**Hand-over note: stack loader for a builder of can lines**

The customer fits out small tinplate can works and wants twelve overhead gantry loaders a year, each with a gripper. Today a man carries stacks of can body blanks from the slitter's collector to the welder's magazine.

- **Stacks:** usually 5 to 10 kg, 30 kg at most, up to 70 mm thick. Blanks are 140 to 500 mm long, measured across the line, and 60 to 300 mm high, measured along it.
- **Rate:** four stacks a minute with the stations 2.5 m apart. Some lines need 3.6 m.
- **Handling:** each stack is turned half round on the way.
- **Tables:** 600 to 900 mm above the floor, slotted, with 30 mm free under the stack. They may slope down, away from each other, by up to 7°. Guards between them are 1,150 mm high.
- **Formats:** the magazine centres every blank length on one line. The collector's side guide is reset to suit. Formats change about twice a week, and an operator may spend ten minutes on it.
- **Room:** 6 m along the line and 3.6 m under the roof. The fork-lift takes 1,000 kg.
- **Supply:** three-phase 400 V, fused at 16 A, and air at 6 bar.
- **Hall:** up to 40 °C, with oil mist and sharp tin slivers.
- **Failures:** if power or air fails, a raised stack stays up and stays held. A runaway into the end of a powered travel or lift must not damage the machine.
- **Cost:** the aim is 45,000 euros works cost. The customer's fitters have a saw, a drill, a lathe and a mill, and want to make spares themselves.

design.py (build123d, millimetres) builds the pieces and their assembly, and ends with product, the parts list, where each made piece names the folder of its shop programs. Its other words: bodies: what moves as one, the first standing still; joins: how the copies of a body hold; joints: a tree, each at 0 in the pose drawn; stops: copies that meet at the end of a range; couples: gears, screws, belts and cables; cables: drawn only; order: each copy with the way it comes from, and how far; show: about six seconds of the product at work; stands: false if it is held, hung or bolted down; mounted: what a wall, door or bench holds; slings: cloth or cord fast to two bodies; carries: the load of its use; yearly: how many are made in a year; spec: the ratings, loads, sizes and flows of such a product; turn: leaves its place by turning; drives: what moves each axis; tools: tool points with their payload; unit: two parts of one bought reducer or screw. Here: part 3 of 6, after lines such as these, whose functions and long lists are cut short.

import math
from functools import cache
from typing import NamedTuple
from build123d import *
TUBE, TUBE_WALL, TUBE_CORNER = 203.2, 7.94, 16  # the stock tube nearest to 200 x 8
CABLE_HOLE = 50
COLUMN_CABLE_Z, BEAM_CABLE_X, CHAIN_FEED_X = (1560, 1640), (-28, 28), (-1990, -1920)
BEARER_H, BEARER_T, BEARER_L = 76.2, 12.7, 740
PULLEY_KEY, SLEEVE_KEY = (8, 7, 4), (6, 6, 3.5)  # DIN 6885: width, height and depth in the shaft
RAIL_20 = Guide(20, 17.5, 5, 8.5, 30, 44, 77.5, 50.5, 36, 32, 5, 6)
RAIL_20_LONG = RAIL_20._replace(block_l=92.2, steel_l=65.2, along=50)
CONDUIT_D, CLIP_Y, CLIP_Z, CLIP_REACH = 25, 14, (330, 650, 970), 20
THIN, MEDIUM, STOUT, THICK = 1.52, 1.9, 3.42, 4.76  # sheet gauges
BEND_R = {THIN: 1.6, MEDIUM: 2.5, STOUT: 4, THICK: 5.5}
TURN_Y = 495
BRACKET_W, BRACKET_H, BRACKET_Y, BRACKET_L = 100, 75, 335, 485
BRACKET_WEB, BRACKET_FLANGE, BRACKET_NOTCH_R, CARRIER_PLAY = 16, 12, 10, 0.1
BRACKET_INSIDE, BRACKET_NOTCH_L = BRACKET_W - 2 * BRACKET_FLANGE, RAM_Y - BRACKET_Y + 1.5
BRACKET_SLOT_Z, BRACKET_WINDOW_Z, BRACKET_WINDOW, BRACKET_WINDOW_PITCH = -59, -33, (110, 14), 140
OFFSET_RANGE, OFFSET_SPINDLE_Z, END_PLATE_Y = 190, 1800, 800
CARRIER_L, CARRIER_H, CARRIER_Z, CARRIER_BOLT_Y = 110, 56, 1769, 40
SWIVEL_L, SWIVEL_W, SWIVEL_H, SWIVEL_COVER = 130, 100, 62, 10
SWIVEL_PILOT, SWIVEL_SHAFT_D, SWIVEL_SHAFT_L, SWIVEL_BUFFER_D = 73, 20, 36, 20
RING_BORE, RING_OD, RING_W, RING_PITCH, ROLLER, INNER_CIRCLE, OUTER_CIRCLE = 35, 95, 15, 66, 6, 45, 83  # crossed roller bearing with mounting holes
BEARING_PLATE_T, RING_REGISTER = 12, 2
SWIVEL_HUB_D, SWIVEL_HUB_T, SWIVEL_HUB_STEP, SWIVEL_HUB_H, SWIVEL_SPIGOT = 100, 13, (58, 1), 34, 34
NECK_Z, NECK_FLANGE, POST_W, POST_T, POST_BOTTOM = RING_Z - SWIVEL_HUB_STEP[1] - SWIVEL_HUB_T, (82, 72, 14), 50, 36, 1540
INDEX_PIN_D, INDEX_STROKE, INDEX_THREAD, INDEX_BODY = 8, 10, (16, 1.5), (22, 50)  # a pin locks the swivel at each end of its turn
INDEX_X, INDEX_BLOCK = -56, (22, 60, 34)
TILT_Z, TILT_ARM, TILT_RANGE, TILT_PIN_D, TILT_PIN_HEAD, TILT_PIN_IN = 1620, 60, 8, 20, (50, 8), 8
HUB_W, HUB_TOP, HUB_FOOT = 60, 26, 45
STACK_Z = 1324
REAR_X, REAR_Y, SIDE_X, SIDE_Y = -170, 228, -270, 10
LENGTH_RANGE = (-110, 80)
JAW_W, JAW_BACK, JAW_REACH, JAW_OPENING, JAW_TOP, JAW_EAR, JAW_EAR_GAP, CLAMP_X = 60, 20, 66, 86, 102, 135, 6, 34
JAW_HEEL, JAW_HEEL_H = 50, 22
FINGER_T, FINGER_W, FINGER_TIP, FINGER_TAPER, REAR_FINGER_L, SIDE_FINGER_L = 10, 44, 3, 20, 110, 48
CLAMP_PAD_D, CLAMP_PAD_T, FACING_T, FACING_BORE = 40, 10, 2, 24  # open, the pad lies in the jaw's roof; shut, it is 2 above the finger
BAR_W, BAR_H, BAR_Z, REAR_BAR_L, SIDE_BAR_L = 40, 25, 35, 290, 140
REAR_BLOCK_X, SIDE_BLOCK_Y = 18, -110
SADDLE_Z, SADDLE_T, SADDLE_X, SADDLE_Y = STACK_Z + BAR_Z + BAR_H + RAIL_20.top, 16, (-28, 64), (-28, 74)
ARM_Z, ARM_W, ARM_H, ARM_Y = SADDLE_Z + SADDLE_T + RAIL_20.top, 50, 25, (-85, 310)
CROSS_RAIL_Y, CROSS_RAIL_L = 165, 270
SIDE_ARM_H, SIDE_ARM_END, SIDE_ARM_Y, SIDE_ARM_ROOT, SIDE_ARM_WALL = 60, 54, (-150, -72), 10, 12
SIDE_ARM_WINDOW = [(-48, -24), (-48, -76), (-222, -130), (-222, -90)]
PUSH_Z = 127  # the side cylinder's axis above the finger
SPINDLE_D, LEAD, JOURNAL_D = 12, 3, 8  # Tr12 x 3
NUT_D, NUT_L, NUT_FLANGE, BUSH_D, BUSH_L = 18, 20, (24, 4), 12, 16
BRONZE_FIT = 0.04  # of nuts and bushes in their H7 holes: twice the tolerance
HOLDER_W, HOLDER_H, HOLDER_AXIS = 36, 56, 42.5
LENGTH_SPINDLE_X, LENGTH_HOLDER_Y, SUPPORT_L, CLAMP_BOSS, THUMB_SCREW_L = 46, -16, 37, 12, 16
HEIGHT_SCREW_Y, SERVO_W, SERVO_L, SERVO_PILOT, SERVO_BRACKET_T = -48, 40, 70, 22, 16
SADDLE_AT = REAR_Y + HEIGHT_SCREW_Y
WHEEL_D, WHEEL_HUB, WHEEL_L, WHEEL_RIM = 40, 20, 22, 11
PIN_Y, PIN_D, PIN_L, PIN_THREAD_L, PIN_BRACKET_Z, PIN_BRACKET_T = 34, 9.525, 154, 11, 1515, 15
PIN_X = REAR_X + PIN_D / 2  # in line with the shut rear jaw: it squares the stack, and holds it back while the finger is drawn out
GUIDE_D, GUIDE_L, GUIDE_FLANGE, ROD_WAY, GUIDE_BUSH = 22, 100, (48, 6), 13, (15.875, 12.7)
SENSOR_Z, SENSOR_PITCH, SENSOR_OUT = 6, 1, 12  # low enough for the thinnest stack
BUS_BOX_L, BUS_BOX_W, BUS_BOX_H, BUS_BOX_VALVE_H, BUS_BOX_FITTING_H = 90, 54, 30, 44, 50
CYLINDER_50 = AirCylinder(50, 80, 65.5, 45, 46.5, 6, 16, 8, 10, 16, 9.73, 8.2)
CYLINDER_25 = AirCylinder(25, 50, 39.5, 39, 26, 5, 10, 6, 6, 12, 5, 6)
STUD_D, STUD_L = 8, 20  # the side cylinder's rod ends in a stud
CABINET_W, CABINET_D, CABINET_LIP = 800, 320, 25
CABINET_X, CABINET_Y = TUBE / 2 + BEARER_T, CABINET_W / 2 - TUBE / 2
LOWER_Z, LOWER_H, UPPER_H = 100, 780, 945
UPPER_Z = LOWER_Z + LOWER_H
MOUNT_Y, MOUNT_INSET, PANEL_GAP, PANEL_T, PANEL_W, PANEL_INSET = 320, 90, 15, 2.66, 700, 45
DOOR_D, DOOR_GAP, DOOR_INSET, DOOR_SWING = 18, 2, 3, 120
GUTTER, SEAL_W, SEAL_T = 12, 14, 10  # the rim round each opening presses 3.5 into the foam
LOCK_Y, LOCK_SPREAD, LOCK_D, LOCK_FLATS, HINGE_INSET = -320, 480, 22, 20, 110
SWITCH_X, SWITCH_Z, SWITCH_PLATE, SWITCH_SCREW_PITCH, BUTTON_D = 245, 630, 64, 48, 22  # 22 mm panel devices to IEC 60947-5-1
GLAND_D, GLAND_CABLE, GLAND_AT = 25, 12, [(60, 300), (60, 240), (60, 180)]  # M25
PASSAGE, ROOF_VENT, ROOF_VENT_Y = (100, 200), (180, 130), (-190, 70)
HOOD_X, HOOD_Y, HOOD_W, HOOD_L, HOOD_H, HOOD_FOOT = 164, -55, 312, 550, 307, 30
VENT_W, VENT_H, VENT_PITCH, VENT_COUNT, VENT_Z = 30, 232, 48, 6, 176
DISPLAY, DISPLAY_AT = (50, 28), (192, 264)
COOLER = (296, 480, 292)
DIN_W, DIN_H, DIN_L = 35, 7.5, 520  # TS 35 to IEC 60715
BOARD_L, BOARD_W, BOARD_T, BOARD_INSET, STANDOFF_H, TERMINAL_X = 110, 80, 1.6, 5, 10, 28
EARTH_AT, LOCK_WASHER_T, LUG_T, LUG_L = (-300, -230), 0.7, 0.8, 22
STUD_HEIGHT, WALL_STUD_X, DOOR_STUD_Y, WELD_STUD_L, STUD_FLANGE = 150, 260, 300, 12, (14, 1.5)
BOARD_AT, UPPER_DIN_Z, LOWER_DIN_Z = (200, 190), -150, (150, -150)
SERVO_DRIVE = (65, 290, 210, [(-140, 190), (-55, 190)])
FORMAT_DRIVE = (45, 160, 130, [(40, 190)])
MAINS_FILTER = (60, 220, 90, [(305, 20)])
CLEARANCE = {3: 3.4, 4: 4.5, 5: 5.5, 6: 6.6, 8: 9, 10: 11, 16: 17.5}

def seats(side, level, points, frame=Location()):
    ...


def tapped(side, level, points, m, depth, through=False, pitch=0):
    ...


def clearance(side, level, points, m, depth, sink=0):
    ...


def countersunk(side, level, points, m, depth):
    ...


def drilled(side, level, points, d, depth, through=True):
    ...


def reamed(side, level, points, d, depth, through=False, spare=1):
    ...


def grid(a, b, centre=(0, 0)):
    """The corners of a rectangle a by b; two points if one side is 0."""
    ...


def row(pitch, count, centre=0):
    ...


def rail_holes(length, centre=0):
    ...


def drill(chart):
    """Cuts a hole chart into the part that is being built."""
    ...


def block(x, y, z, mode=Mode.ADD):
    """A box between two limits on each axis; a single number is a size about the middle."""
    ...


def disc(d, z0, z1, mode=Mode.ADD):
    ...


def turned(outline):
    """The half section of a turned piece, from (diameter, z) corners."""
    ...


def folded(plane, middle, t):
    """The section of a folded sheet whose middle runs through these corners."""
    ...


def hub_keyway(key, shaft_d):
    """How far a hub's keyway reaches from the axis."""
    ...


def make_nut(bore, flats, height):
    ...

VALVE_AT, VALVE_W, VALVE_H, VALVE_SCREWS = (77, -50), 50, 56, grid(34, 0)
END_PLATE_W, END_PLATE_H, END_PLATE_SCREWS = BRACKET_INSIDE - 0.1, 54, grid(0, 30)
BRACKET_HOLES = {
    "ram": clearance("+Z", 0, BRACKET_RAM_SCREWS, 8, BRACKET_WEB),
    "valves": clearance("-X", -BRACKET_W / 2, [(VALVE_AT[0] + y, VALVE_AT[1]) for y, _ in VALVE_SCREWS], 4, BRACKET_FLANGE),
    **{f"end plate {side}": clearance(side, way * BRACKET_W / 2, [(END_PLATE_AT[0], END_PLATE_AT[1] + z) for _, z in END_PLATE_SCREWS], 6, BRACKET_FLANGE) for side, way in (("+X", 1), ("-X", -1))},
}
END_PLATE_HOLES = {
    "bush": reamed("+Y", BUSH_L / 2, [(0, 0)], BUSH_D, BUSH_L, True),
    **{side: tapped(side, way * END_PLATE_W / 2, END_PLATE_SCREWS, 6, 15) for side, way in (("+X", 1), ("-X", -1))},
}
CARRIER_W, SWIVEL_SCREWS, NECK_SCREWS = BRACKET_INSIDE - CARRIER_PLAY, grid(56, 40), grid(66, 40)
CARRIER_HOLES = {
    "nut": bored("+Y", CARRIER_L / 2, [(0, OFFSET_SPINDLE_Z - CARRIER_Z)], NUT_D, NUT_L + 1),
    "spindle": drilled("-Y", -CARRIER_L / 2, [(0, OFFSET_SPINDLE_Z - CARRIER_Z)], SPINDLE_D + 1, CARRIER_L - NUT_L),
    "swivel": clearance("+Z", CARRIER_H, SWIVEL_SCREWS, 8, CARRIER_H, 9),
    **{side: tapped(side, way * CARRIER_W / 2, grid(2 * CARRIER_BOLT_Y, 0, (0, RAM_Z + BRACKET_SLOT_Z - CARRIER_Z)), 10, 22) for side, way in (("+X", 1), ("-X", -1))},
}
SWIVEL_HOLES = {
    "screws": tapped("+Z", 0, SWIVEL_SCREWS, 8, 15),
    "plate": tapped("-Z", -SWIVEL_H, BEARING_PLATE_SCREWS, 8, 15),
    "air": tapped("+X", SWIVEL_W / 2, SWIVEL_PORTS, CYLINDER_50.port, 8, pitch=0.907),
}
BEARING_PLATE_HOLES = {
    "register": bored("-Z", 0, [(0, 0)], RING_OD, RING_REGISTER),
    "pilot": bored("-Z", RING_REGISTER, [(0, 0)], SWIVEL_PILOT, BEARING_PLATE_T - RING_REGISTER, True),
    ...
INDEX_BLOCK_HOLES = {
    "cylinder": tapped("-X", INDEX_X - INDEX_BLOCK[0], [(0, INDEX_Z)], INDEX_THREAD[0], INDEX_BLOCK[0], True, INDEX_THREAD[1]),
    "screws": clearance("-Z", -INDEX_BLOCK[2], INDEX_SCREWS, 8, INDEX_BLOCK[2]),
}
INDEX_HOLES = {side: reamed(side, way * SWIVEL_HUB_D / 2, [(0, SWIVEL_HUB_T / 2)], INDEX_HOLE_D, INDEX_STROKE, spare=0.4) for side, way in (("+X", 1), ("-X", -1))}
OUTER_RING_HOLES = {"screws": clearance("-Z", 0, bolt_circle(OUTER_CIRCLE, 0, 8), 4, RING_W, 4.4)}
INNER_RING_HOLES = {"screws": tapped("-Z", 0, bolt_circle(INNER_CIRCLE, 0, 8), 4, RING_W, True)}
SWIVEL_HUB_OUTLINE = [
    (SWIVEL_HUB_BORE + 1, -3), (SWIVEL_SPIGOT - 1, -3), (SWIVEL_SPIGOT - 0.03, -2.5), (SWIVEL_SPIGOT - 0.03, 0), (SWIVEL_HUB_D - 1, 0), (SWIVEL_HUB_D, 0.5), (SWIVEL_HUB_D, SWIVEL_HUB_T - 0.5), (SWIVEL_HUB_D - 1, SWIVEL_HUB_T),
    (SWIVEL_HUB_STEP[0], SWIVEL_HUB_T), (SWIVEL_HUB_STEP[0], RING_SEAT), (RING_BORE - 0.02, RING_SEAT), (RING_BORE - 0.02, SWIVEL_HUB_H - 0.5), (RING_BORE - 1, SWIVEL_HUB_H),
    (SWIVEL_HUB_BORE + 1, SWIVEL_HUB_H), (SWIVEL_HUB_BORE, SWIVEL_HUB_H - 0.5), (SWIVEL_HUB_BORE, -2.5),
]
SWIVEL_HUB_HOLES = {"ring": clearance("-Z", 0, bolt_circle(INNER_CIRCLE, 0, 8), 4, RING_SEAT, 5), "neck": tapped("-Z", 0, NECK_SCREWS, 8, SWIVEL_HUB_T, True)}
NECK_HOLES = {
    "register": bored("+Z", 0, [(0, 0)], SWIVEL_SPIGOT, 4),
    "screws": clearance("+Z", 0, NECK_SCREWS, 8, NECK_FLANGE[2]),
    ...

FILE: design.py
HUB_BOTTOM, HUB_SCREWS = ARM_Z + ARM_H - TILT_Z, grid(30, 44)
PIN_BRACKET_W, PIN_BRACKET_Y, PIN_BRACKET_FOOT, PIN_BRACKET_SCREWS = 60, 26, (12, 30), grid(24, 0, (-8, -18))
HUB_HOLES = {
    "pin": reamed("+Y", POST_T, [(0, 0)], TILT_PIN_D, POST_T, True),
    "arm": tapped("-Z", HUB_BOTTOM, HUB_SCREWS, 8, 16),
    "bracket": tapped("-X", -HUB_W / 2, [(PIN_BRACKET_Y + y, PIN_BRACKET_Z - TILT_Z + z) for y, z in PIN_BRACKET_SCREWS], 5, 10),
}
TILT_PIN_L = TILT_PIN_IN + POST_T + 0.1
TILT_PIN_OUTLINE = [(0, 0), (TILT_PIN_D - 1, 0), (TILT_PIN_D - 0.03, 0.5), (TILT_PIN_D - 0.03, TILT_PIN_L), (TILT_PIN_HEAD[0], TILT_PIN_L), (TILT_PIN_HEAD[0], TILT_PIN_L + TILT_PIN_HEAD[1] - 1),
                    (TILT_PIN_HEAD[0] - 2, TILT_PIN_L + TILT_PIN_HEAD[1]), (0, TILT_PIN_L + TILT_PIN_HEAD[1])]
TILT_PIN_HOLES = {"screw": tapped("-Z", 0, [(0, 0)], 8, 20)}
WHEEL_OUTLINE = [(JOURNAL_D, 0), (WHEEL_HUB, 0), (WHEEL_HUB, WHEEL_L - WHEEL_RIM), (WHEEL_D - 2, WHEEL_L - WHEEL_RIM), (WHEEL_D, WHEEL_L - WHEEL_RIM + 1), (WHEEL_D, WHEEL_L - 1), (WHEEL_D - 2, WHEEL_L), (JOURNAL_D, WHEEL_L)]
WHEEL_SCREW_Z = (WHEEL_L - WHEEL_RIM) / 2
WHEEL_HOLES = {"set screw": tapped("+X", WHEEL_HUB / 2, [(0, WHEEL_SCREW_Z)], 5, WHEEL_HUB / 2 - 3, True)}


def make_slotted_bracket():
    with BuildPart() as bracket:
        block(BRACKET_W, (0, BRACKET_L), (-BRACKET_H, 0))
        block(BRACKET_INSIDE, (0, BRACKET_L), (-BRACKET_H, -BRACKET_WEB), Mode.SUBTRACT)  # the carrier's way
        with BuildSketch():  # the belt's anchor reaches down through here
            RectangleRounded(BRACKET_INSIDE, 2 * BRACKET_NOTCH_L, BRACKET_NOTCH_R)
        extrude(amount=-BRACKET_WEB, mode=Mode.SUBTRACT)
        with BuildSketch(Plane.YZ):
            with Locations((TURN_Y + OFFSET_RANGE / 2 - BRACKET_Y, BRACKET_SLOT_Z)):
                SlotOverall(OFFSET_RANGE + 2 * CARRIER_BOLT_Y + 10.2, 10.4)
            with Locations(*[(y, BRACKET_WINDOW_Z) for y in row(BRACKET_WINDOW_PITCH, 3, BRACKET_L / 2)]):
                SlotOverall(*BRACKET_WINDOW)
        extrude(amount=BRACKET_W, both=True, mode=Mode.SUBTRACT)
        drill(BRACKET_HOLES)
    return bracket.part


VALVE_HOLES = {"screws": tapped("-Z", 0, VALVE_SCREWS, 4, 10)}


def make_valve_terminal():
    with BuildPart() as valves:
        block(VALVE_W, VALVE_W, (0, 26))
        with GridLocations(1, 20, 1, 2):  # for the swivel and for its index pin
            block(VALVE_W - 4, 18, (0, VALVE_H))
        drill(VALVE_HOLES)
    return valves.part


def make_bracket_end_plate():
    with BuildPart() as plate:
        block(END_PLATE_W, BUSH_L, END_PLATE_H)
        drill(END_PLATE_HOLES)
    return plate.part


def make_swivel_carrier():
    with BuildPart() as carrier:
        block(CARRIER_W, CARRIER_L, (0, CARRIER_H))
        drill(CARRIER_HOLES)
    return carrier.part


def make_swivel_housing():
    with BuildPart() as housing:
        block(SWIVEL_W, SWIVEL_L - 2 * SWIVEL_COVER, (-SWIVEL_H, 0))
        chamfer(housing.edges().filter_by(Axis.Y).group_by(Axis.Z)[0], 4)
        with BuildSketch(Plane.XZ), Locations(*grid(SWIVEL_W / 2, 0, (0, -SWIVEL_H / 2))):  # covers of the two rack pistons
            Circle(21)
        extrude(amount=SWIVEL_L / 2, both=True)
        with Locations(*seats("+Y", SWIVEL_L / 2, grid(SWIVEL_W / 2, 0, (0, -SWIVEL_H / 2)))):  # the two shock absorbers with their lock nuts
            disc(SWIVEL_BUFFER_D, 0, 40)
            add(make_nut(SWIVEL_BUFFER_D, 26, 6))
        disc(SWIVEL_PILOT - 0.03, -SWIVEL_H - 3, -SWIVEL_H)
        disc(40.1, -SWIVEL_H - 3, -8, Mode.SUBTRACT)
        disc(56.1, -40.1, -19.9, Mode.SUBTRACT)
        drill(SWIVEL_HOLES)
    return housing.part


def make_swivel_shaft():
    end = -SWIVEL_H - SWIVEL_SHAFT_L
    with BuildPart() as shaft:
        revolve(turned([(0, -10), (40, -10), (40, -20), (56, -20), (56, -40), (40, -40), (40, -SWIVEL_H - 3), (SWIVEL_SHAFT_D, -SWIVEL_H - 3), (SWIVEL_SHAFT_D, end + 0.5), (SWIVEL_SHAFT_D - 1, end), (0, end)]), Axis.Z)
        block((0, hub_keyway(SLEEVE_KEY, SWIVEL_SHAFT_D) - 0.3), SLEEVE_KEY[0], (end + 2, -SWIVEL_H - 6))
    return shaft.part


def make_bearing_plate():
    wing = INDEX_X - INDEX_BLOCK[0]
    with BuildPart() as plate:
        with BuildSketch(), Locations(((wing + SWIVEL_W / 2) / 2, 0)):
            RectangleRounded(SWIVEL_W / 2 - wing, SWIVEL_L - 2 * SWIVEL_COVER, 4)
        extrude(amount=BEARING_PLATE_T)
        drill(BEARING_PLATE_HOLES)
    return plate.part


def make_index_block():
    with BuildPart() as holder:
        block((INDEX_X - INDEX_BLOCK[0], INDEX_X), INDEX_BLOCK[1], (-INDEX_BLOCK[2], 0))
        drill(INDEX_BLOCK_HOLES)
    return holder.part


def make_index_cylinder():
    """A spring drives the pin in, and air draws it back."""
    with BuildPart() as body:
        with BuildSketch():
            RegularPolygon(INDEX_BODY[0] / 2, 6, major_radius=False)
        extrude(amount=INDEX_BODY[1])
        disc(INDEX_THREAD[0], -INDEX_BLOCK[0], 0)
        disc(INDEX_PIN_D + 0.02, -INDEX_BLOCK[0], INDEX_BODY[1] - 10, Mode.SUBTRACT)
    return body.part


def make_index_pin():
    d, tip = INDEX_PIN_D - 0.04, INDEX_X - INDEX_BLOCK[0] + SWIVEL_HUB_D / 2 + 2
    with BuildPart() as pin:
        revolve(turned([(0, tip), (d - 2, tip), (d, tip + 2), (d, INDEX_BODY[1] - 10), (0, INDEX_BODY[1] - 10)]), Axis.Z)
    return pin.part


def roller_track(side):
    """The face between the two rings; the crossed rollers are drawn as a ridge on the inner one"""
    gap, half, middle = RING_PITCH + side * 0.5, ROLLER / math.sqrt(2), RING_W / 2
    return [(gap, 0), (gap, middle - half), (gap + 2 * half + 0.4 * (side < 0), middle), (gap, middle + half), (gap, RING_W)]


def make_swivel_outer_ring():
    with BuildPart() as ring:
        revolve(turned([*roller_track(1), (RING_OD - 1.5, RING_W), (RING_OD - 0.01, RING_W - 0.75), (RING_OD - 0.01, 0.75), (RING_OD - 1.5, 0)]), Axis.Z)
        drill(OUTER_RING_HOLES)
    return ring.part


def make_swivel_inner_ring():
    with BuildPart() as ring:
        revolve(turned([*roller_track(-1), (RING_BORE + 1.5, RING_W), (RING_BORE, RING_W - 0.75), (RING_BORE, 0.75), (RING_BORE + 1.5, 0)]), Axis.Z)
        drill(INNER_RING_HOLES)
    return ring.part


def make_swivel_hub():
    with BuildPart() as hub:
        revolve(turned(SWIVEL_HUB_OUTLINE), Axis.Z)
        block((0, hub_keyway(SLEEVE_KEY, SWIVEL_SHAFT_D)), SLEEVE_KEY[0], (-3, SWIVEL_HUB_H), Mode.SUBTRACT)
        drill({**SWIVEL_HUB_HOLES, **INDEX_HOLES})
    return hub.part


def make_neck():
    with BuildPart() as neck:
        block(*NECK_FLANGE[:2], (-NECK_FLANGE[2], 0))
        block(POST_W, (-POST_T, 0), (POST_BOTTOM - NECK_Z, 0))
        drill(NECK_HOLES)
    return neck.part


def make_tilt_hub():
    swing = CenterArc((0, 0), TILT_ARM, -90 - TILT_RANGE, TILT_RANGE)
    with BuildPart() as hub:
        with BuildSketch(Plane.XZ) as cheek:
            Polygon((-HUB_W / 2, HUB_BOTTOM), (HUB_W / 2, HUB_BOTTOM), (HUB_W / 2, HUB_TOP), (-HUB_W / 2, HUB_TOP), align=None)
            fillet(cheek.vertices().group_by(Axis.Y)[-1], 12)
            SlotArc(swing, 10.2, mode=Mode.SUBTRACT)  # the clamp screw's slot
        extrude(amount=-POST_T)
        block(HUB_W, (-POST_T, 0), (HUB_BOTTOM, HUB_BOTTOM + HUB_FOOT))
        drill(HUB_HOLES)
    return hub.part


def make_tilt_pin():
    with BuildPart() as pin:
        revolve(turned(TILT_PIN_OUTLINE), Axis.Z)
        drill(TILT_PIN_HOLES)
    return pin.part


@cache
def make_handwheel():
    with BuildPart() as wheel:
        revolve(turned(WHEEL_OUTLINE), Axis.Z)
        with BuildSketch(), PolarLocations(WHEEL_D / 2 + 3, 8, 22.5):  # finger grips
            Circle(5.5)
        extrude(amount=WHEEL_L, mode=Mode.SUBTRACT)
        drill(WHEEL_HOLES)
    return wheel.part


def lead_screw(length, journal, collar=0, tail=0):
    """Its journal runs up from z = 0, and on into the handwheel with a flat for the set screw."""
    with BuildPart() as screw:
        disc(SPINDLE_D, -length, 0)
        disc(JOURNAL_D - 0.03, -length - tail, journal + WHEEL_L)
        if collar:
            disc(SPINDLE_D + 3, -collar, 0)
        block((JOURNAL_D / 2 - 0.5, JOURNAL_D), JOURNAL_D, (journal + 1, journal + WHEEL_L), Mode.SUBTRACT)
    return screw.part


def make_offset_spindle():
    return lead_screw(END_PLATE_Y - TURN_Y - CARRIER_L / 2 + NUT_L + 4, BUSH_L)


def make_length_spindle():
    return lead_screw(SUPPORT_Y[1] - SUPPORT_Y[0] - BUSH_L - 0.5, BUSH_L + CLAMP_BOSS, SUPPORT_Y[1] - BUSH_L / 2 - (SADDLE_AT + LENGTH_HOLDER_Y + NUT_L / 2 + NUT_FLANGE[1] + LENGTH_RANGE[1]), BUSH_L)


@cache
def make_lead_nut():
    with BuildPart() as nut:
        disc(NUT_D + BRONZE_FIT, -NUT_L, 0)
        disc(NUT_FLANGE[0], 0, NUT_FLANGE[1])
        disc(SPINDLE_D + 0.1, -NUT_L, NUT_FLANGE[1], Mode.SUBTRACT)
    return nut.part


# ================================================================ gripper
SUPPORT_Y = (SADDLE_AT + LENGTH_HOLDER_Y - NUT_L / 2 + LENGTH_RANGE[0] - BUSH_L / 2, ARM_Y[1] - BUSH_L / 2)

SUPPORT_SCREWS, SIDE_ARM_SCREWS, HOLDER_SCREWS, BAR_SCREWS = grid(0, 14), grid(28, 22, (0, -61)), grid(22, 0), grid(22, 0)
ARM_HOLES = {
    "rail": tapped("-Z", 0, [(0, y) for y in rail_holes(CROSS_RAIL_L, CROSS_RAIL_Y)], 5, 13),
    "hub": clearance("-Z", 0, HUB_SCREWS, 8, ARM_H, 9),
    "side arm": clearance("+Z", ARM_H, SIDE_ARM_SCREWS, 8, ARM_H, 9),
    "supports": clearance("-X", -ARM_W / 2, [(y, ARM_H / 2 + z) for y in SUPPORT_Y for _, z in SUPPORT_SCREWS], 5, ARM_W),
}
SUPPORT_HOLES = {
    "bush": reamed("+Y", BUSH_L / 2, [(LENGTH_SPINDLE_X - ARM_W / 2, 0)], BUSH_D, BUSH_L, True),
    "screws": tapped("-X", 0, SUPPORT_SCREWS, 5, 11.5),
}
LOCKING_SUPPORT_HOLES = {
    "bush": reamed("-Y", -BUSH_L / 2, SUPPORT_HOLES["bush"].points, BUSH_D, BUSH_L + CLAMP_BOSS, True),
    "screws": SUPPORT_HOLES["screws"],
    "thumb screw": tapped("+X", SUPPORT_L, [((BUSH_L + CLAMP_BOSS) / 2, 0)], 5, SUPPORT_L - LENGTH_SPINDLE_X + ARM_W / 2 - 3, True),
}
BLOCK_SCREWS = grid(RAIL_20.along, RAIL_20.across)
SADDLE_HOLES = {
    "upper block": clearance("-Z", 0, [(y, x) for x, y in BLOCK_SCREWS], 5, SADDLE_T, 5.5),
    "length holder": clearance("-Z", 0, [(LENGTH_SPINDLE_X + x, LENGTH_HOLDER_Y) for x, _ in HOLDER_SCREWS], 5, SADDLE_T, 5.5),
    "lower block": clearance("+Z", SADDLE_T, grid(RAIL_20_LONG.along, RAIL_20_LONG.across, (REAR_BLOCK_X, -HEIGHT_SCREW_Y)), 5, SADDLE_T, 5.5),
    "height holder": clearance("+Z", SADDLE_T, [(0, y) for y, _ in HOLDER_SCREWS], 5, SADDLE_T, 5.5),
}
HOLDER_HOLES = {"nut": reamed("+Y", NUT_L / 2, [(0, HOLDER_AXIS)], NUT_D, NUT_L, True), "screws": tapped("-Z", 0, HOLDER_SCREWS, 5, 11)}
SIDE_ARM_FLOOR, SIDE_ARM_SEAT = STACK_Z + PUSH_Z - SADDLE_Z - 20, ARM_Z - SADDLE_Z
PUSH_AT = (SIDE_X, STACK_Z + PUSH_Z - SADDLE_Z)
BUS_BOX_AT, BUS_BOX_SCREWS = (-135, -77), grid(0, 66)
BUS_BOX_HOLES = {"screws": clearance("+Z", 8, BUS_BOX_SCREWS, 4, 8)}
SIDE_ARM_HOLES = {
    "arm": tapped("+Z", SIDE_ARM_SEAT, SIDE_ARM_SCREWS, 8, 16),
    "block": clearance("+Z", SIDE_ARM_FLOOR, [(SIDE_X + y, SIDE_BLOCK_Y + x) for x, y in BLOCK_SCREWS], 5, SIDE_ARM_FLOOR, 6.5),
    "bus box": tapped("+Z", SIDE_ARM_H, [(BUS_BOX_AT[0], BUS_BOX_AT[1] + y) for _, y in BUS_BOX_SCREWS], 4, 10),
    "rod": drilled("+Y", SIDE_ARM_Y[1], [PUSH_AT], 16, SIDE_ARM_WALL),
    "cylinder": clearance("+Y", SIDE_ARM_Y[1], grid(CYLINDER_25.pitch, CYLINDER_25.pitch, PUSH_AT), 5, SIDE_ARM_WALL, 5.5),
}
FINGER_SCREWS, SENSOR_THREAD_L = grid(30, 26, (-JAW_HEEL / 2, 0)), 16
JAW_HOLES = {
    "pad": drilled("+Z", JAW_TOP, [(CLAMP_X, 0)], CLAMP_PAD_D + 2, JAW_TOP - JAW_OPENING),
    "cylinder": tapped("+Z", JAW_TOP, grid(CYLINDER_50.pitch, CYLINDER_50.pitch, (CLAMP_X, 0)), 6, JAW_TOP - JAW_OPENING, True),
    "bar": clearance("+X", 0, [(y, BAR_Z + BAR_H / 2) for y, _ in BAR_SCREWS], 6, JAW_BACK, 7),
    "sensor way": drilled("+X", 0, [(0, SENSOR_Z)], 8.5, JAW_HEEL - SENSOR_THREAD_L, False),
    "sensor": tapped("-X", -JAW_HEEL, [(0, SENSOR_Z)], 8, SENSOR_THREAD_L, True, SENSOR_PITCH),
    "push rod": tapped("-X", -JAW_BACK, [(0, PUSH_Z)], STUD_D, JAW_BACK - JAW_EAR_GAP, True),
    "finger": tapped("-Z", 0, FINGER_SCREWS, 6, 16),
}
FINGER_HOLES = {"screws": countersunk("-Z", -FINGER_T, FINGER_SCREWS, 6, FINGER_T)}
PAD_SINK_D = 22.5
CLAMP_PAD_OUTLINE = [(PAD_SINK_D, 0), (CLAMP_PAD_D - 2, 0), (CLAMP_PAD_D, 1), (CLAMP_PAD_D, CLAMP_PAD_T - 0.5), (CLAMP_PAD_D - 1, CLAMP_PAD_T), (CLEARANCE[10], CLAMP_PAD_T), (CLEARANCE[10], (PAD_SINK_D - CLEARANCE[10]) / 2)]
SERVO_SCREWS = grid(31, 31)  # NEMA 17
SERVO_BRACKET_HOLES = {
    "bar": clearance("+X", SERVO_BRACKET_T, BAR_SCREWS, 6, SERVO_BRACKET_T, 7),
    "pilot": reamed("+X", SERVO_BRACKET_T, [(HEIGHT_SCREW_Y, 0)], SERVO_PILOT, SERVO_BRACKET_T, True),
    "servo": clearance("+X", SERVO_BRACKET_T, [(HEIGHT_SCREW_Y + y, z) for y, z in SERVO_SCREWS], 3, SERVO_BRACKET_T),
}
SERVO_HOLES = {"screws": tapped("-Z", 0, SERVO_SCREWS, 3, 5)}
PIN_AT = (PIN_X + HUB_W / 2, PIN_Y - PIN_BRACKET_Y)
PIN_BRACKET_HOLES = {
    "rod": drilled("+Z", PIN_BRACKET_T, [PIN_AT], ROD_WAY, PIN_BRACKET_T),
    "cylinder": clearance("+Z", PIN_BRACKET_T, grid(CYLINDER_25.pitch, CYLINDER_25.pitch, PIN_AT), 5, PIN_BRACKET_T),
    "hub": clearance("+X", 0, PIN_BRACKET_SCREWS, 5, PIN_BRACKET_FOOT[0]),
}
GUIDE_OUTLINE = [(ROD_WAY, 0), (GUIDE_FLANGE[0] - 1, 0), (GUIDE_FLANGE[0], -0.5), (GUIDE_FLANGE[0], -GUIDE_FLANGE[1]), (GUIDE_D, -GUIDE_FLANGE[1]), (GUIDE_D, 1 - GUIDE_L), (GUIDE_D - 2, -GUIDE_L),
                 (GUIDE_BUSH[0] + 1, -GUIDE_L), (GUIDE_BUSH[0], 0.5 - GUIDE_L), (GUIDE_BUSH[0], GUIDE_BUSH[1] - GUIDE_L), (ROD_WAY, GUIDE_BUSH[1] - GUIDE_L)]
GUIDE_HOLES = {"screws": clearance("+Z", 0, grid(CYLINDER_25.pitch, CYLINDER_25.pitch), 5, GUIDE_FLANGE[1])}
PIN_OUTLINE = [(0, -PIN_L), (PIN_D - 4, -PIN_L), (PIN_D, 4 - PIN_L), (PIN_D, 0), (4.5, 0), (4.5, 2), (6, 2), (6, PIN_THREAD_L - 0.7), (4.6, PIN_THREAD_L), (0, PIN_THREAD_L)]
PIN_HOLES = {"tommy bar": drilled("+X", PIN_D / 2, [(0, -12)], 3.2, PIN_D)}  # it is tightened against the rod's flats, with thread lock, before its guide goes on


def bar_holes(length):
    """A slide bar runs from its clamp body at x = 0 toward -x."""
    chart = {"rail": tapped("+Z", BAR_H / 2, [(x, 0) for x in rail_holes(length, -length / 2)], 5, 13), "body": tapped("+X", 0, BAR_SCREWS, 6, 14)}
    return {**chart, "servo": tapped("-X", -length, BAR_SCREWS, 6, 14)} if length == REAR_BAR_L else chart


def make_cross_arm():
    with BuildPart() as arm:
        block(ARM_W, ARM_Y, (0, ARM_H))
        drill(ARM_HOLES)
    return arm.part


def support(boss, holes):
    with BuildPart() as lug:
        with BuildSketch(Plane.XZ.offset(BUSH_L / 2)) as outline:
            Rectangle(SUPPORT_L, ARM_H, align=(Align.MIN, Align.CENTER))
            fillet(outline.vertices().group_by(Axis.X)[-1], 8)
        extrude(amount=-BUSH_L - boss)
        drill(holes)
    return lug.part


def make_spindle_support():
    return support(0, SUPPORT_HOLES)


def make_locking_support():
    return support(CLAMP_BOSS, LOCKING_SUPPORT_HOLES)


def make_thumb_screw():
    with BuildPart() as screw:
        revolve(turned([(0, -THUMB_SCREW_L), (5, -THUMB_SCREW_L), (5, 0), (10, 0), (10, 7.5), (20, 7.5), (20, 11), (19, 11.5), (0, 11.5)]), Axis.Z)
    return screw.part


def make_saddle():
    with BuildPart() as saddle:
        block(SADDLE_X, SADDLE_Y, (0, SADDLE_T))
        fillet(saddle.edges().filter_by(Axis.Z), 5)
        drill(SADDLE_HOLES)
    return saddle.part


@cache
def make_nut_holder():
    with BuildPart() as holder:
        with BuildSketch(Plane.XZ) as outline:
            Rectangle(HOLDER_W, HOLDER_H, align=(Align.CENTER, Align.MIN))
            fillet(outline.vertices().group_by(Axis.Y)[-1], 8)
        extrude(amount=NUT_L / 2, both=True)
        drill(HOLDER_HOLES)
    return holder.part


def slide_bar(length):
    with BuildPart() as bar:
        block((-length, 0), BAR_W, BAR_H)
        drill(bar_holes(length))
    return bar.part


def make_rear_bar():
    return slide_bar(REAR_BAR_L)


def make_side_bar():
    return slide_bar(SIDE_BAR_L)


def make_servo_bracket():
    with BuildPart() as bracket:
        block((0, SERVO_BRACKET_T), (HEIGHT_SCREW_Y - SERVO_W / 2, BAR_W / 2), SERVO_W)
        fillet(bracket.edges().filter_by(Axis.X), 3)
        drill(SERVO_BRACKET_HOLES)
    return bracket.part


def make_height_servo():
    with BuildPart() as servo:
        block(SERVO_W, SERVO_W, (0, SERVO_L))
        chamfer(servo.edges().filter_by(Axis.Z), 2)
        disc(SERVO_PILOT - 0.03, -2, 0)
        block(16, (SERVO_W / 2, SERVO_W / 2 + 10), (SERVO_L - 22, SERVO_L - 4))  # its plug
        disc(SPINDLE_D + 0.1, -2, SERVO_L - 15, Mode.SUBTRACT)
        disc(24.2, 9.9, SERVO_L - 24.9, Mode.SUBTRACT)
        drill(SERVO_HOLES)
    return servo.part


def make_height_screw():
    with BuildPart() as screw:
        disc(SPINDLE_D, -REAR_BAR_L - SERVO_BRACKET_T + 4, SERVO_L - 16)
        disc(24, 10, SERVO_L - 25)
    return screw.part


def make_side_arm():
    tip, knee = SIDE_X - SIDE_ARM_END / 2, SIDE_X + SIDE_ARM_END / 2
    with BuildPart() as arm:
        with BuildSketch() as outline:
            Polygon((ARM_W / 2, SIDE_ARM_ROOT), (-ARM_W / 2, SIDE_ARM_ROOT), (knee, SIDE_ARM_Y[1]), (tip, SIDE_ARM_Y[1]), (tip, SIDE_ARM_Y[0]), (knee, SIDE_ARM_Y[0]), (-ARM_W / 2, ARM_Y[0]), (ARM_W / 2, ARM_Y[0]), align=None)
            fillet([v for v in outline.vertices() if (v.X, v.Y) in ((knee, SIDE_ARM_Y[1]), (-ARM_W / 2, ARM_Y[0]))], 12)
        extrude(amount=SIDE_ARM_H)
        with BuildSketch() as window:
            Polygon(*SIDE_ARM_WINDOW[::-1], align=None)
            fillet(window.vertices(), 10)
        extrude(amount=SIDE_ARM_H, both=True, mode=Mode.SUBTRACT)
        block((-ARM_W / 2 - 0.2, ARM_W / 2), 2 * SIDE_ARM_Y[0], (SIDE_ARM_SEAT, SIDE_ARM_H), Mode.SUBTRACT)  # the seat of the cross arm
        with BuildSketch(Plane.XY.offset(SIDE_ARM_FLOOR)), Locations((knee, SIDE_ARM_Y[1] - SIDE_ARM_WALL)):  # room for the side cylinder
            RectangleRounded(2 * SIDE_ARM_END, 2 * SIDE_ARM_END, 6.5, align=(Align.MAX, Align.MAX))
        extrude(amount=SIDE_ARM_H, mode=Mode.SUBTRACT)
        drill(SIDE_ARM_HOLES)
    return arm.part


def make_bus_box():
    with BuildPart() as box:
        block(BUS_BOX_L, BUS_BOX_W + 24, (0, 8))
        block(BUS_BOX_L, BUS_BOX_W, (0, BUS_BOX_H))
        with Locations(*[(side * x, 0) for side in (-1, 1) for x in row(11, 2, BUS_BOX_L / 2 - 14)]):  # the four valves
            block(10, BUS_BOX_W - 4, (0, BUS_BOX_VALVE_H))
        disc(CONDUIT_D + 6, 0, BUS_BOX_FITTING_H)  # the conduit's fitting
        drill(BUS_BOX_HOLES)
    return box.part


@cache
def make_clamp_body():
    with BuildPart() as body:
        with BuildSketch(Plane.XZ) as outline:
            Polygon((-JAW_HEEL, 0), (0, 0), (0, JAW_OPENING), (JAW_REACH, JAW_OPENING), (JAW_REACH, JAW_TOP), (-JAW_EAR_GAP, JAW_TOP), (-JAW_EAR_GAP, JAW_EAR), (-JAW_BACK, JAW_EAR),
                    (-JAW_BACK, JAW_HEEL_H), (-JAW_HEEL, JAW_HEEL_H), align=None)
            fillet([v for v in outline.vertices() if (v.X, v.Y) in ((0, JAW_OPENING), (-JAW_EAR_GAP, JAW_TOP), (-JAW_BACK, JAW_HEEL_H))], 6.5)
        extrude(amount=JAW_W / 2, both=True)
        drill(JAW_HOLES)
    return body.part


def finger(length):
    with BuildPart() as blade:
        with BuildSketch(Plane.XZ):
            Polygon((-JAW_HEEL, -FINGER_T), (length - FINGER_TAPER, -FINGER_T), (length, -FINGER_TIP), (length, -1), (length - 3, 0), (-JAW_HEEL, 0), align=None)
        extrude(amount=FINGER_W / 2, both=True)
        drill(FINGER_HOLES)
    return blade.part


def make_rear_finger():
    return finger(REAR_FINGER_L)


def make_side_finger():
    return finger(SIDE_FINGER_L)


@cache
def make_clamp_pad():
    with BuildPart() as pad:
        revolve(turned(CLAMP_PAD_OUTLINE), Axis.Z)
    return pad.part


def make_pin_bracket():
    reach = PIN_AT[0] - CYLINDER_25.width / 2 - 1
    with BuildPart() as bracket:
        with BuildSketch(Plane.XZ) as outline:
            Polygon((0, -PIN_BRACKET_FOOT[1]), (0, PIN_BRACKET_T), (reach, PIN_BRACKET_T), (reach, 0), (-PIN_BRACKET_FOOT[0], 0), (-PIN_BRACKET_FOOT[0], -PIN_BRACKET_FOOT[1]), align=None)
            fillet([v for v in outline.vertices() if (v.X, v.Y) == (-PIN_BRACKET_FOOT[0], 0)], 6.5)
        extrude(amount=PIN_BRACKET_W / 2, both=True)
        drill(PIN_BRACKET_HOLES)
    return bracket.part


def make_pin_guide():
    """Its bush keeps a knock on the pin off the cylinder's rod."""
    with BuildPart() as guide:
        revolve(turned(GUIDE_OUTLINE), Axis.Z)
        drill(GUIDE_HOLES)
    return guide.part


def make_stop_pin():
    with BuildPart() as pin:
        revolve(turned(PIN_OUTLINE), Axis.Z)
        drill(PIN_HOLES)
    return pin.part


def cylinder_chart(c):
    """Its front face lies on z = 0 and its rod comes out toward -z; the large size is bolted right through."""
    corners = grid(c.pitch, c.pitch)
    return {
        "screws": clearance("+Z", c.length, corners, c.thread, c.length) if c is CYLINDER_50 else tapped("-Z", 0, corners, c.thread, 2 * c.thread),
        "air": tapped("-Y", -c.width / 2, [(0, c.port_at), (0, c.length - c.port_at)], c.port, 0.7 * c.port + 1, pitch=0.907 if c.port > 5 else 0.8),
    }


@cache
def make_cylinder_body(c):
    with BuildPart() as body:
        with BuildSketch():
            RectangleRounded(c.width, c.width, c.width / 10)
        extrude(amount=c.length)
        with BuildSketch(Plane.XY.offset(2 * c.port_at)), PolarLocations(c.width / 2, 3, 0, 270):  # grooves for the piston sensors
            Rectangle(8, 5.2)
        extrude(amount=c.length - 4 * c.port_at, mode=Mode.SUBTRACT)
        disc(c.rod + 0.1, 0, c.length - 2 * c.port_at, Mode.SUBTRACT)
        with Locations(*[(x, y, c.length) for x, y in grid(c.pitch, c.pitch)]):
            disc(c.thread, -2 * c.thread, 0, Mode.SUBTRACT)
        drill(cylinder_chart(c))
    return body.part


@cache
def make_cylinder_rod(c, stud=False):
    with BuildPart() as rod:
        disc(c.rod, -c.shoulder, c.length - 2 * c.port_at)
        with GridLocations(1, 2 * c.rod, 1, 2):  # spanner flats
            block(c.rod, c.rod + (3 if c.rod > 12 else 1), (-c.shoulder, -1), Mode.SUBTRACT)
        if stud:
            disc(STUD_D, -c.shoulder - STUD_L, 0)
        else:
            disc(c.rod_thread, -c.shoulder, c.rod_deep - c.shoulder, Mode.SUBTRACT)
    return rod.part


@cache
def make_air_elbow(port):
    """A push-in elbow with a throttle; the tube comes from +y."""
    size = 1.3 * port
    with BuildPart() as elbow:
        disc(port, -0.6 * port, 0)
        with BuildSketch():
            RegularPolygon(size / 2 + 0.5, 6, major_radius=False)
        extrude(amount=4)
        disc(size + 1, 4, 6 + size)
        with Locations(Location((0, 0, 5 + size / 2), (-90, 0, 0))):
            disc(size, 0, size + 4)
    return elbow.part


@cache
def make_check_valve():
    """It keeps the air in a clamp until the other port's pressure opens it, even if a tube comes off."""
    with BuildPart() as valve:
        add(make_air_elbow(CYLINDER_50.port))
        disc(15, 18, 28)
    return valve.part


@cache
def make_stack_sensor():
    with BuildPart() as sensor:
        disc(8, 0.5 - JAW_HEEL, SENSOR_OUT)
        disc(10, SENSOR_OUT, 2 * SENSOR_OUT)
    return sensor.part


# ================================================================ cabinets
PANEL_X = THIN + PANEL_GAP
THIN_BEND = BEND_R[THIN] + THIN
HINGE_AT, HINGE_D, HINGE_L, HINGE_PIN = (CABINET_D + 5, CABINET_W / 2 + 6), 12, 30, 7
STOP_Z, RESET_Z, RADIO_Z, BUSH_Y = 420, 340, 780, -CABINET_Y  # the buttons and the touch panel's radio are on the side of the work


def mount_points(height):
    return grid(2 * MOUNT_Y, height - 2 * MOUNT_INSET)


UPPER_CABLES = [(BUSH_Y, z - UPPER_Z - UPPER_H / 2) for z in COLUMN_CABLE_Z]
SWITCH_AT = (SWITCH_X, SWITCH_Z - LOWER_H / 2)
LOWER_SHELL_HOLES = {
    "mounts": drilled("-X", 0, mount_points(LOWER_H), 12, THIN),
    "switch shaft": drilled("-Y", -CABINET_W / 2, [SWITCH_AT], 12, THIN),
    "switch": clearance("-Y", -CABINET_W / 2, grid(SWITCH_SCREW_PITCH, SWITCH_SCREW_PITCH, SWITCH_AT), 4, THIN),
}
UPPER_SHELL_HOLES = {
    "mounts": drilled("-X", 0, mount_points(UPPER_H), 12, THIN),
    "cables": drilled("-X", 0, UPPER_CABLES, CABLE_HOLE, THIN),
    "key switch": drilled("-Y", -CABINET_W / 2, [(SWITCH_X, 0)], BUTTON_D + 0.3, THIN),
    **{name: drilled("+Y", CABINET_W / 2, [(SWITCH_X, z - UPPER_H / 2)], BUTTON_D + 0.3, THIN) for name, z in (("stop button", STOP_Z), ("reset button", RESET_Z), ("radio", RADIO_Z))},
}
HOOD_SCREWS, COOLER_SCREWS = grid(HOOD_W - 100, HOOD_L - HOOD_FOOT - 4), grid(COOLER[0] - 50, COOLER[1] - 50)
FLOOR_HOLES = {"glands": drilled("+Z", 0, GLAND_AT, GLAND_D + 0.3, THIN)}
ROOF_HOLES = {
    "hood": clearance("-Z", -THIN, [(HOOD_X + x, HOOD_Y + y) for x, y in HOOD_SCREWS], 6, THIN),
    "cooler": clearance("-Z", -THIN, [(HOOD_X + x, HOOD_Y + y) for x, y in COOLER_SCREWS], 6, THIN),
}
HOOD_HOLES = {"nuts": drilled("+Z", THIN, HOOD_SCREWS, 8.7, THIN)}
COOLER_HOLES = {"screws": tapped("-Z", 0, COOLER_SCREWS, 6, 14)}
DIN_SCREWS, BOARD_SCREWS = row(DIN_L - 40, 2) + [0], grid(BOARD_L - 2 * BOARD_INSET, BOARD_W - 2 * BOARD_INSET)
DIN_HOLES = {"screws": clearance("+Z", 1, [(x, 0) for x in DIN_SCREWS], 5, 1)}
BOARD_HOLES = {"screws": drilled("+Z", BOARD_T, BOARD_SCREWS, 3.2, BOARD_T)}


def unit_holes(unit):
    return {"screws": clearance("+Z", 3, grid(0, unit[1] + 20), 5, 3)}


def panel_holes(height, units, rails):
    spots = [(y, z + dz) for unit in units for y, z in unit[3] for _, dz in unit_holes(unit)["screws"].points] + [(y, z) for z in rails for y in DIN_SCREWS]
    return {"mounts": drilled("+X", PANEL_T, mount_points(height), 11, PANEL_T), "units": tapped("+X", PANEL_T, spots, 5, PANEL_T, True), "earth": tapped("+X", PANEL_T, [EARTH_AT], 6, PANEL_T, True)}


LOWER_PANEL_HOLES = panel_holes(LOWER_H, [MAINS_FILTER], LOWER_DIN_Z)
UPPER_PANEL_HOLES = {
    **panel_holes(UPPER_H, [SERVO_DRIVE, FORMAT_DRIVE], [UPPER_DIN_Z]),
    "board": tapped("+X", PANEL_T, [(BOARD_AT[0] + y, BOARD_AT[1] + z) for y, z in BOARD_SCREWS], 3, PANEL_T, True),
    "cables": drilled("+X", PANEL_T, UPPER_CABLES, CABLE_HOLE + 10, PANEL_T),
}


RIM_MIDDLE = CABINET_LIP - THIN / 2  # from a cabinet's outside to the middle of the rim round its opening
RIM_ROOT = CABINET_LIP - THIN_BEND  # and to where its bend begins


def shell(height, holes):
    back, side, front = THIN / 2, (CABINET_W - THIN) / 2, CABINET_D - THIN / 2
    half = [(CABINET_D + GUTTER, CABINET_W / 2 - RIM_MIDDLE), (front, CABINET_W / 2 - RIM_MIDDLE), (front, side), (back, side)]
    with BuildPart() as walls:
        extrude(folded(Plane.XY, [(x, -y) for x, y in half] + half[::-1], THIN), amount=height / 2, both=True)
        for end in (-1, 1):  # the rim ends where it meets the rims of the end plates
            block((CABINET_D - THIN_BEND, CABINET_D + GUTTER), CABINET_W - 2 * RIM_ROOT, (end * (height / 2 - RIM_ROOT - 0.1), end * height / 2), Mode.SUBTRACT)
        drill(holes)
    return walls.part


def make_lower_shell():
    return shell(LOWER_H, LOWER_SHELL_HOLES)


def make_upper_shell():
    return shell(UPPER_H, UPPER_SHELL_HOLES)


def end_plate(holes, window=None, places=()):
    """Closes a shell's end; its outer face lies on z = 0 and its lip hangs down."""
    front = CABINET_D - THIN / 2
    with BuildPart() as plate:
        extrude(folded(Plane.XZ, [(CABINET_D / 2, -THIN / 2), (front, -THIN / 2), (front, -RIM_MIDDLE), (CABINET_D + GUTTER, -RIM_MIDDLE)], THIN), amount=CABINET_W / 2 - RIM_ROOT - 0.1, both=True)
        for end in (-1, 1):  # its rim goes between the shell's two, and the corners are welded shut
            block((CABINET_D - THIN_BEND, CABINET_D + GUTTER), (end * (CABINET_W / 2 - CABINET_LIP - 0.1), end * CABINET_W / 2), (-CABINET_LIP, -RIM_ROOT), Mode.SUBTRACT)
        with BuildSketch(), Locations((THIN + 0.1, 0)):
            RectangleRounded(CABINET_D - THIN_BEND - THIN - 0.1, CABINET_W - 2 * THIN - 0.2, 2, align=(Align.MIN, Align.CENTER))
        extrude(amount=-THIN)
        if window:
            with BuildSketch(), Locations(*places):
                RectangleRounded(*window, 15)
            extrude(amount=-THIN, mode=Mode.SUBTRACT)
        drill(holes)
    return plate.part


def make_cabinet_floor():
    return end_plate(FLOOR_HOLES)


@cache
def make_cabinet_deck():
    return end_plate({}, PASSAGE, [(PASSAGE[0], 0)])


def make_cabinet_roof():
    return end_plate(ROOF_HOLES, ROOF_VENT, [(HOOD_X, y) for y in ROOF_VENT_Y])


def door(height, locks):
    """Its outer face lies on x = 0."""
    half_w, half_h = CABINET_W / 2 - DOOR_INSET, height / 2 - DOOR_INSET
    with BuildPart() as leaf:
        for plane, across, along in ((Plane.XY, half_w, half_h), (Plane.XZ, half_h, half_w)):
            edge = across - THIN / 2
            extrude(folded(plane, [(-DOOR_D, -edge), (-THIN / 2, -edge), (-THIN / 2, edge), (-DOOR_D, edge)], THIN), amount=along - THIN_BEND, both=True)
        with BuildSketch(Plane.YZ), Locations(*[(LOCK_Y, z) for z in locks]):
            add(lock_outline(0.3))
        extrude(amount=-THIN, mode=Mode.SUBTRACT)
    return leaf.part


def lock_outline(play):
    """A round with two flats, which keep a quarter-turn lock from turning."""
    with BuildSketch() as outline:
        Circle((LOCK_D + play) / 2)
        Rectangle(LOCK_FLATS + play, 2 * LOCK_D, mode=Mode.INTERSECT)
    return outline.sketch


LOWER_LOCKS, UPPER_LOCKS = row(LOCK_SPREAD, 2), [0]


def make_lower_door():
    return door(LOWER_H, LOWER_LOCKS)


def make_upper_door():
    return door(UPPER_H, UPPER_LOCKS)


def door_seal(height):
    """Drawn at its free thickness."""
    width, height = CABINET_W - 2 * RIM_MIDDLE + SEAL_W, height - 2 * RIM_MIDDLE + SEAL_W
    with BuildPart() as seal:
        with BuildSketch(Plane.YZ.offset(-THIN)):
            RectangleRounded(width, height, SEAL_W / 2)
            RectangleRounded(width - 2 * SEAL_W, height - 2 * SEAL_W, 2, mode=Mode.SUBTRACT)
        extrude(amount=-SEAL_T)
    return seal.part


def make_lower_seal():
    return door_seal(LOWER_H)


def make_upper_seal():
    return door_seal(UPPER_H)


@cache
def make_hinge_pin():
    side = CABINET_W / 2 - HINGE_AT[1]
    with BuildPart() as half:
        disc(HINGE_D, -HINGE_L, 0)
        disc(HINGE_PIN, 0, HINGE_L - 8)
        block((-40, 0), (side, side + 4), (-HINGE_L, -1))
        with Locations(Rot(0, 0, DOOR_SWING - 90)):  # the lug that stops the door
            block((0, 8.8), (3, 8), (-HINGE_L / 2, -1))
            block((5.4, 8.8), (3, 8), (-1, HINGE_L / 2))
    return half.part


@cache
def make_hinge_knuckle():
    with BuildPart() as half:
        disc(HINGE_D, 0, HINGE_L)
        block(6, (CABINET_W / 2 - DOOR_INSET - HINGE_AT[1], 0), (0, HINGE_L))
        disc(HINGE_PIN + 0.1, 0, HINGE_L - 6, Mode.SUBTRACT)
    return half.part


LOCK_DEPTH = DOOR_D + DOOR_GAP + THIN


@cache
def make_lock_housing():
    with BuildPart() as housing:
        with BuildSketch():
            SlotOverall(48, 28, rotation=90)
        extrude(amount=5)
        chamfer(housing.edges().group_by(Axis.Z)[-1], 1.5)
        extrude(lock_outline(0), amount=1 - LOCK_DEPTH)
        disc(14.1, -LOCK_DEPTH, 5, Mode.SUBTRACT)
        disc(18.1, 1, 5, Mode.SUBTRACT)
    return housing.part


@cache
def make_lock_insert():
    with BuildPart() as insert:
        disc(14, -LOCK_DEPTH, 1)
        disc(18, 1, 3)
        block(3, 12, (3, 5))  # for a double-bit key
        block(8, 8, (-LOCK_DEPTH - 4, -LOCK_DEPTH))
    return insert.part


@cache
def make_lock_tongue():
    reach, wing = LOCK_Y + CABINET_W / 2 - 12, [(-14, -5), (-4, 0), (4, 0), (14, -5)]
    with BuildPart() as tongue:
        with BuildSketch(Plane.XY.offset(-LOCK_DEPTH)):
            SlotCenterPoint((15 - reach / 2, 0), (0, 0), 20)
            Rectangle(8, 8, mode=Mode.SUBTRACT)
        extrude(amount=-4)
        with BuildSketch(Plane.YZ.offset(-reach)), Locations((0, -LOCK_DEPTH)):  # its wings draw the door onto its seal
            Polygon(*[(y, z - 4) for y, z in wing], *wing[::-1], align=None)
        extrude(amount=28)
    return tongue.part


@cache
def make_cable_bush():
    with BuildPart() as bush:
        disc(CABLE_HOLE - 0.6, -THIN - BEARER_T - TUBE_WALL, 0)
        revolve(turned([(0, -THIN - 0.1), (CABLE_HOLE + 1, -THIN - 0.1), (CABLE_HOLE - 0.6, -THIN - 5), (0, -THIN - 5)]), Axis.Z)  # the barb behind the wall
        disc(CABLE_HOLE + 7, 0, 2)
        disc(CABLE_HOLE - 4, -30, 2, Mode.SUBTRACT)
        with PolarLocations(0, 2, 45, 180):  # slits let its four quarters spring
            block(CABLE_HOLE + 2, 3, (-30, 0), Mode.SUBTRACT)
    return bush.part


@cache
def make_grommet(hole):
    with BuildPart() as grommet:
        disc(hole, -TUBE_WALL, 0)
        disc(hole + 4, 0, 2)
        disc(hole + 1.2, -TUBE_WALL - 1.5, -TUBE_WALL)  # its lip springs out behind the wall
        disc(hole - 3, -TUBE_WALL - 1.5, 2, Mode.SUBTRACT)
    return grommet.part


@cache
def make_cable_gland():
    with BuildPart() as gland:
        disc(GLAND_D, -9, 30)
        with BuildSketch(Plane.XY, Plane.XY.offset(12)):
            RegularPolygon(15, 6, major_radius=False)
        extrude(amount=7)
        disc(GLAND_CABLE, -9, 30, Mode.SUBTRACT)  # drawn tight on its cable
    return gland.part


def panel(height, holes):
    with BuildPart() as plate:
        with BuildSketch(Plane.YZ):
            RectangleRounded(PANEL_W, height - 2 * PANEL_INSET, 8)
        extrude(amount=PANEL_T)
        drill(holes)
    return plate.part


def make_lower_panel():
    return panel(LOWER_H, LOWER_PANEL_HOLES)


def make_upper_panel():
    return panel(UPPER_H, UPPER_PANEL_HOLES)


@cache
def make_earth_lug():
    with BuildPart() as lug:
        disc(12, 0, LUG_T)
        block((0, LUG_L), 6, (0, LUG_T))
        block((LUG_L - 10, LUG_L), 6, (0, 6))  # the crimped barrel
        disc(6.4, 0, LUG_T, Mode.SUBTRACT)
    return lug.part


@cache
def make_weld_stud():
    with BuildPart() as stud:
        disc(6, 0, WELD_STUD_L)
        disc(STUD_FLANGE[0], 0, STUD_FLANGE[1])
    return stud.part


def make_hood():
    t, side = THIN, (HOOD_L - THIN) / 2
    with BuildPart() as hood:
        extrude(folded(Plane.YZ, [(HOOD_FOOT - HOOD_L / 2, t / 2), (-side, t / 2), (-side, HOOD_H - t / 2), (side, HOOD_H - t / 2), (side, t / 2), (HOOD_L / 2 - HOOD_FOOT, t / 2)], t), amount=HOOD_W / 2, both=True)
        with BuildSketch(Plane.XZ), Locations(*[(x, VENT_Z) for x in row(VENT_PITCH, VENT_COUNT)]):  # the air leaves by like slots in the far end
            RectangleRounded(VENT_W, VENT_H, 3)
        extrude(amount=HOOD_L, both=True, mode=Mode.SUBTRACT)
        drill(HOOD_HOLES)
    return hood.part


def hood_side(display):
    with BuildPart() as side:
        with BuildSketch(Plane.YZ):
            with Locations((0, HOOD_H / 2)):
                RectangleRounded(HOOD_L - 2 * THIN - 0.2, HOOD_H - 2 * THIN - 0.2, 2)
            if display:
                with Locations(DISPLAY_AT):
                    Rectangle(*DISPLAY, mode=Mode.SUBTRACT)
        extrude(amount=-THIN)
    return side.part


def make_hood_front():
    return hood_side(True)


def make_hood_back():
    return hood_side(False)


def make_cooler():
    with BuildPart() as cooler:
        block(*COOLER[:2], (0, COOLER[2]))
        block((1 - COOLER[0] / 2, COOLER[0] / 2 - 1), (6 - COOLER[1] / 2, COOLER[1] / 2 - 6), (20, COOLER[2] - 1), Mode.SUBTRACT)
        with BuildSketch(Plane.XZ), Locations((0, VENT_Z)):  # the condenser's fan blows through here
            Circle(100)
        extrude(amount=COOLER[1], both=True, mode=Mode.SUBTRACT)
        block(COOLER[0] - 2, 40, (20, COOLER[2] - 1))
        drill(COOLER_HOLES)
    return cooler.part


def make_cooler_display():
    with BuildPart() as display:
        block(DISPLAY[0] + 8, DISPLAY[1] + 8, (0, 3))
        block(*DISPLAY, (-6, 0))
        block(DISPLAY[0] - 10, DISPLAY[1] - 8, (2.5, 3), Mode.SUBTRACT)
    return display.part


@cache
def make_din_rail():
    with BuildPart() as rail:
        with BuildSketch(Plane.YZ):
            Polygon((0, 0), (13.5, 0), (13.5, DIN_H - 1), (DIN_W / 2, DIN_H - 1), (DIN_W / 2, DIN_H), (12.5, DIN_H), (12.5, 1), (0, 1), align=None)
            mirror(about=Plane.YZ)
        extrude(amount=DIN_L / 2, both=True)
        drill(DIN_HOLES)
    return rail.part
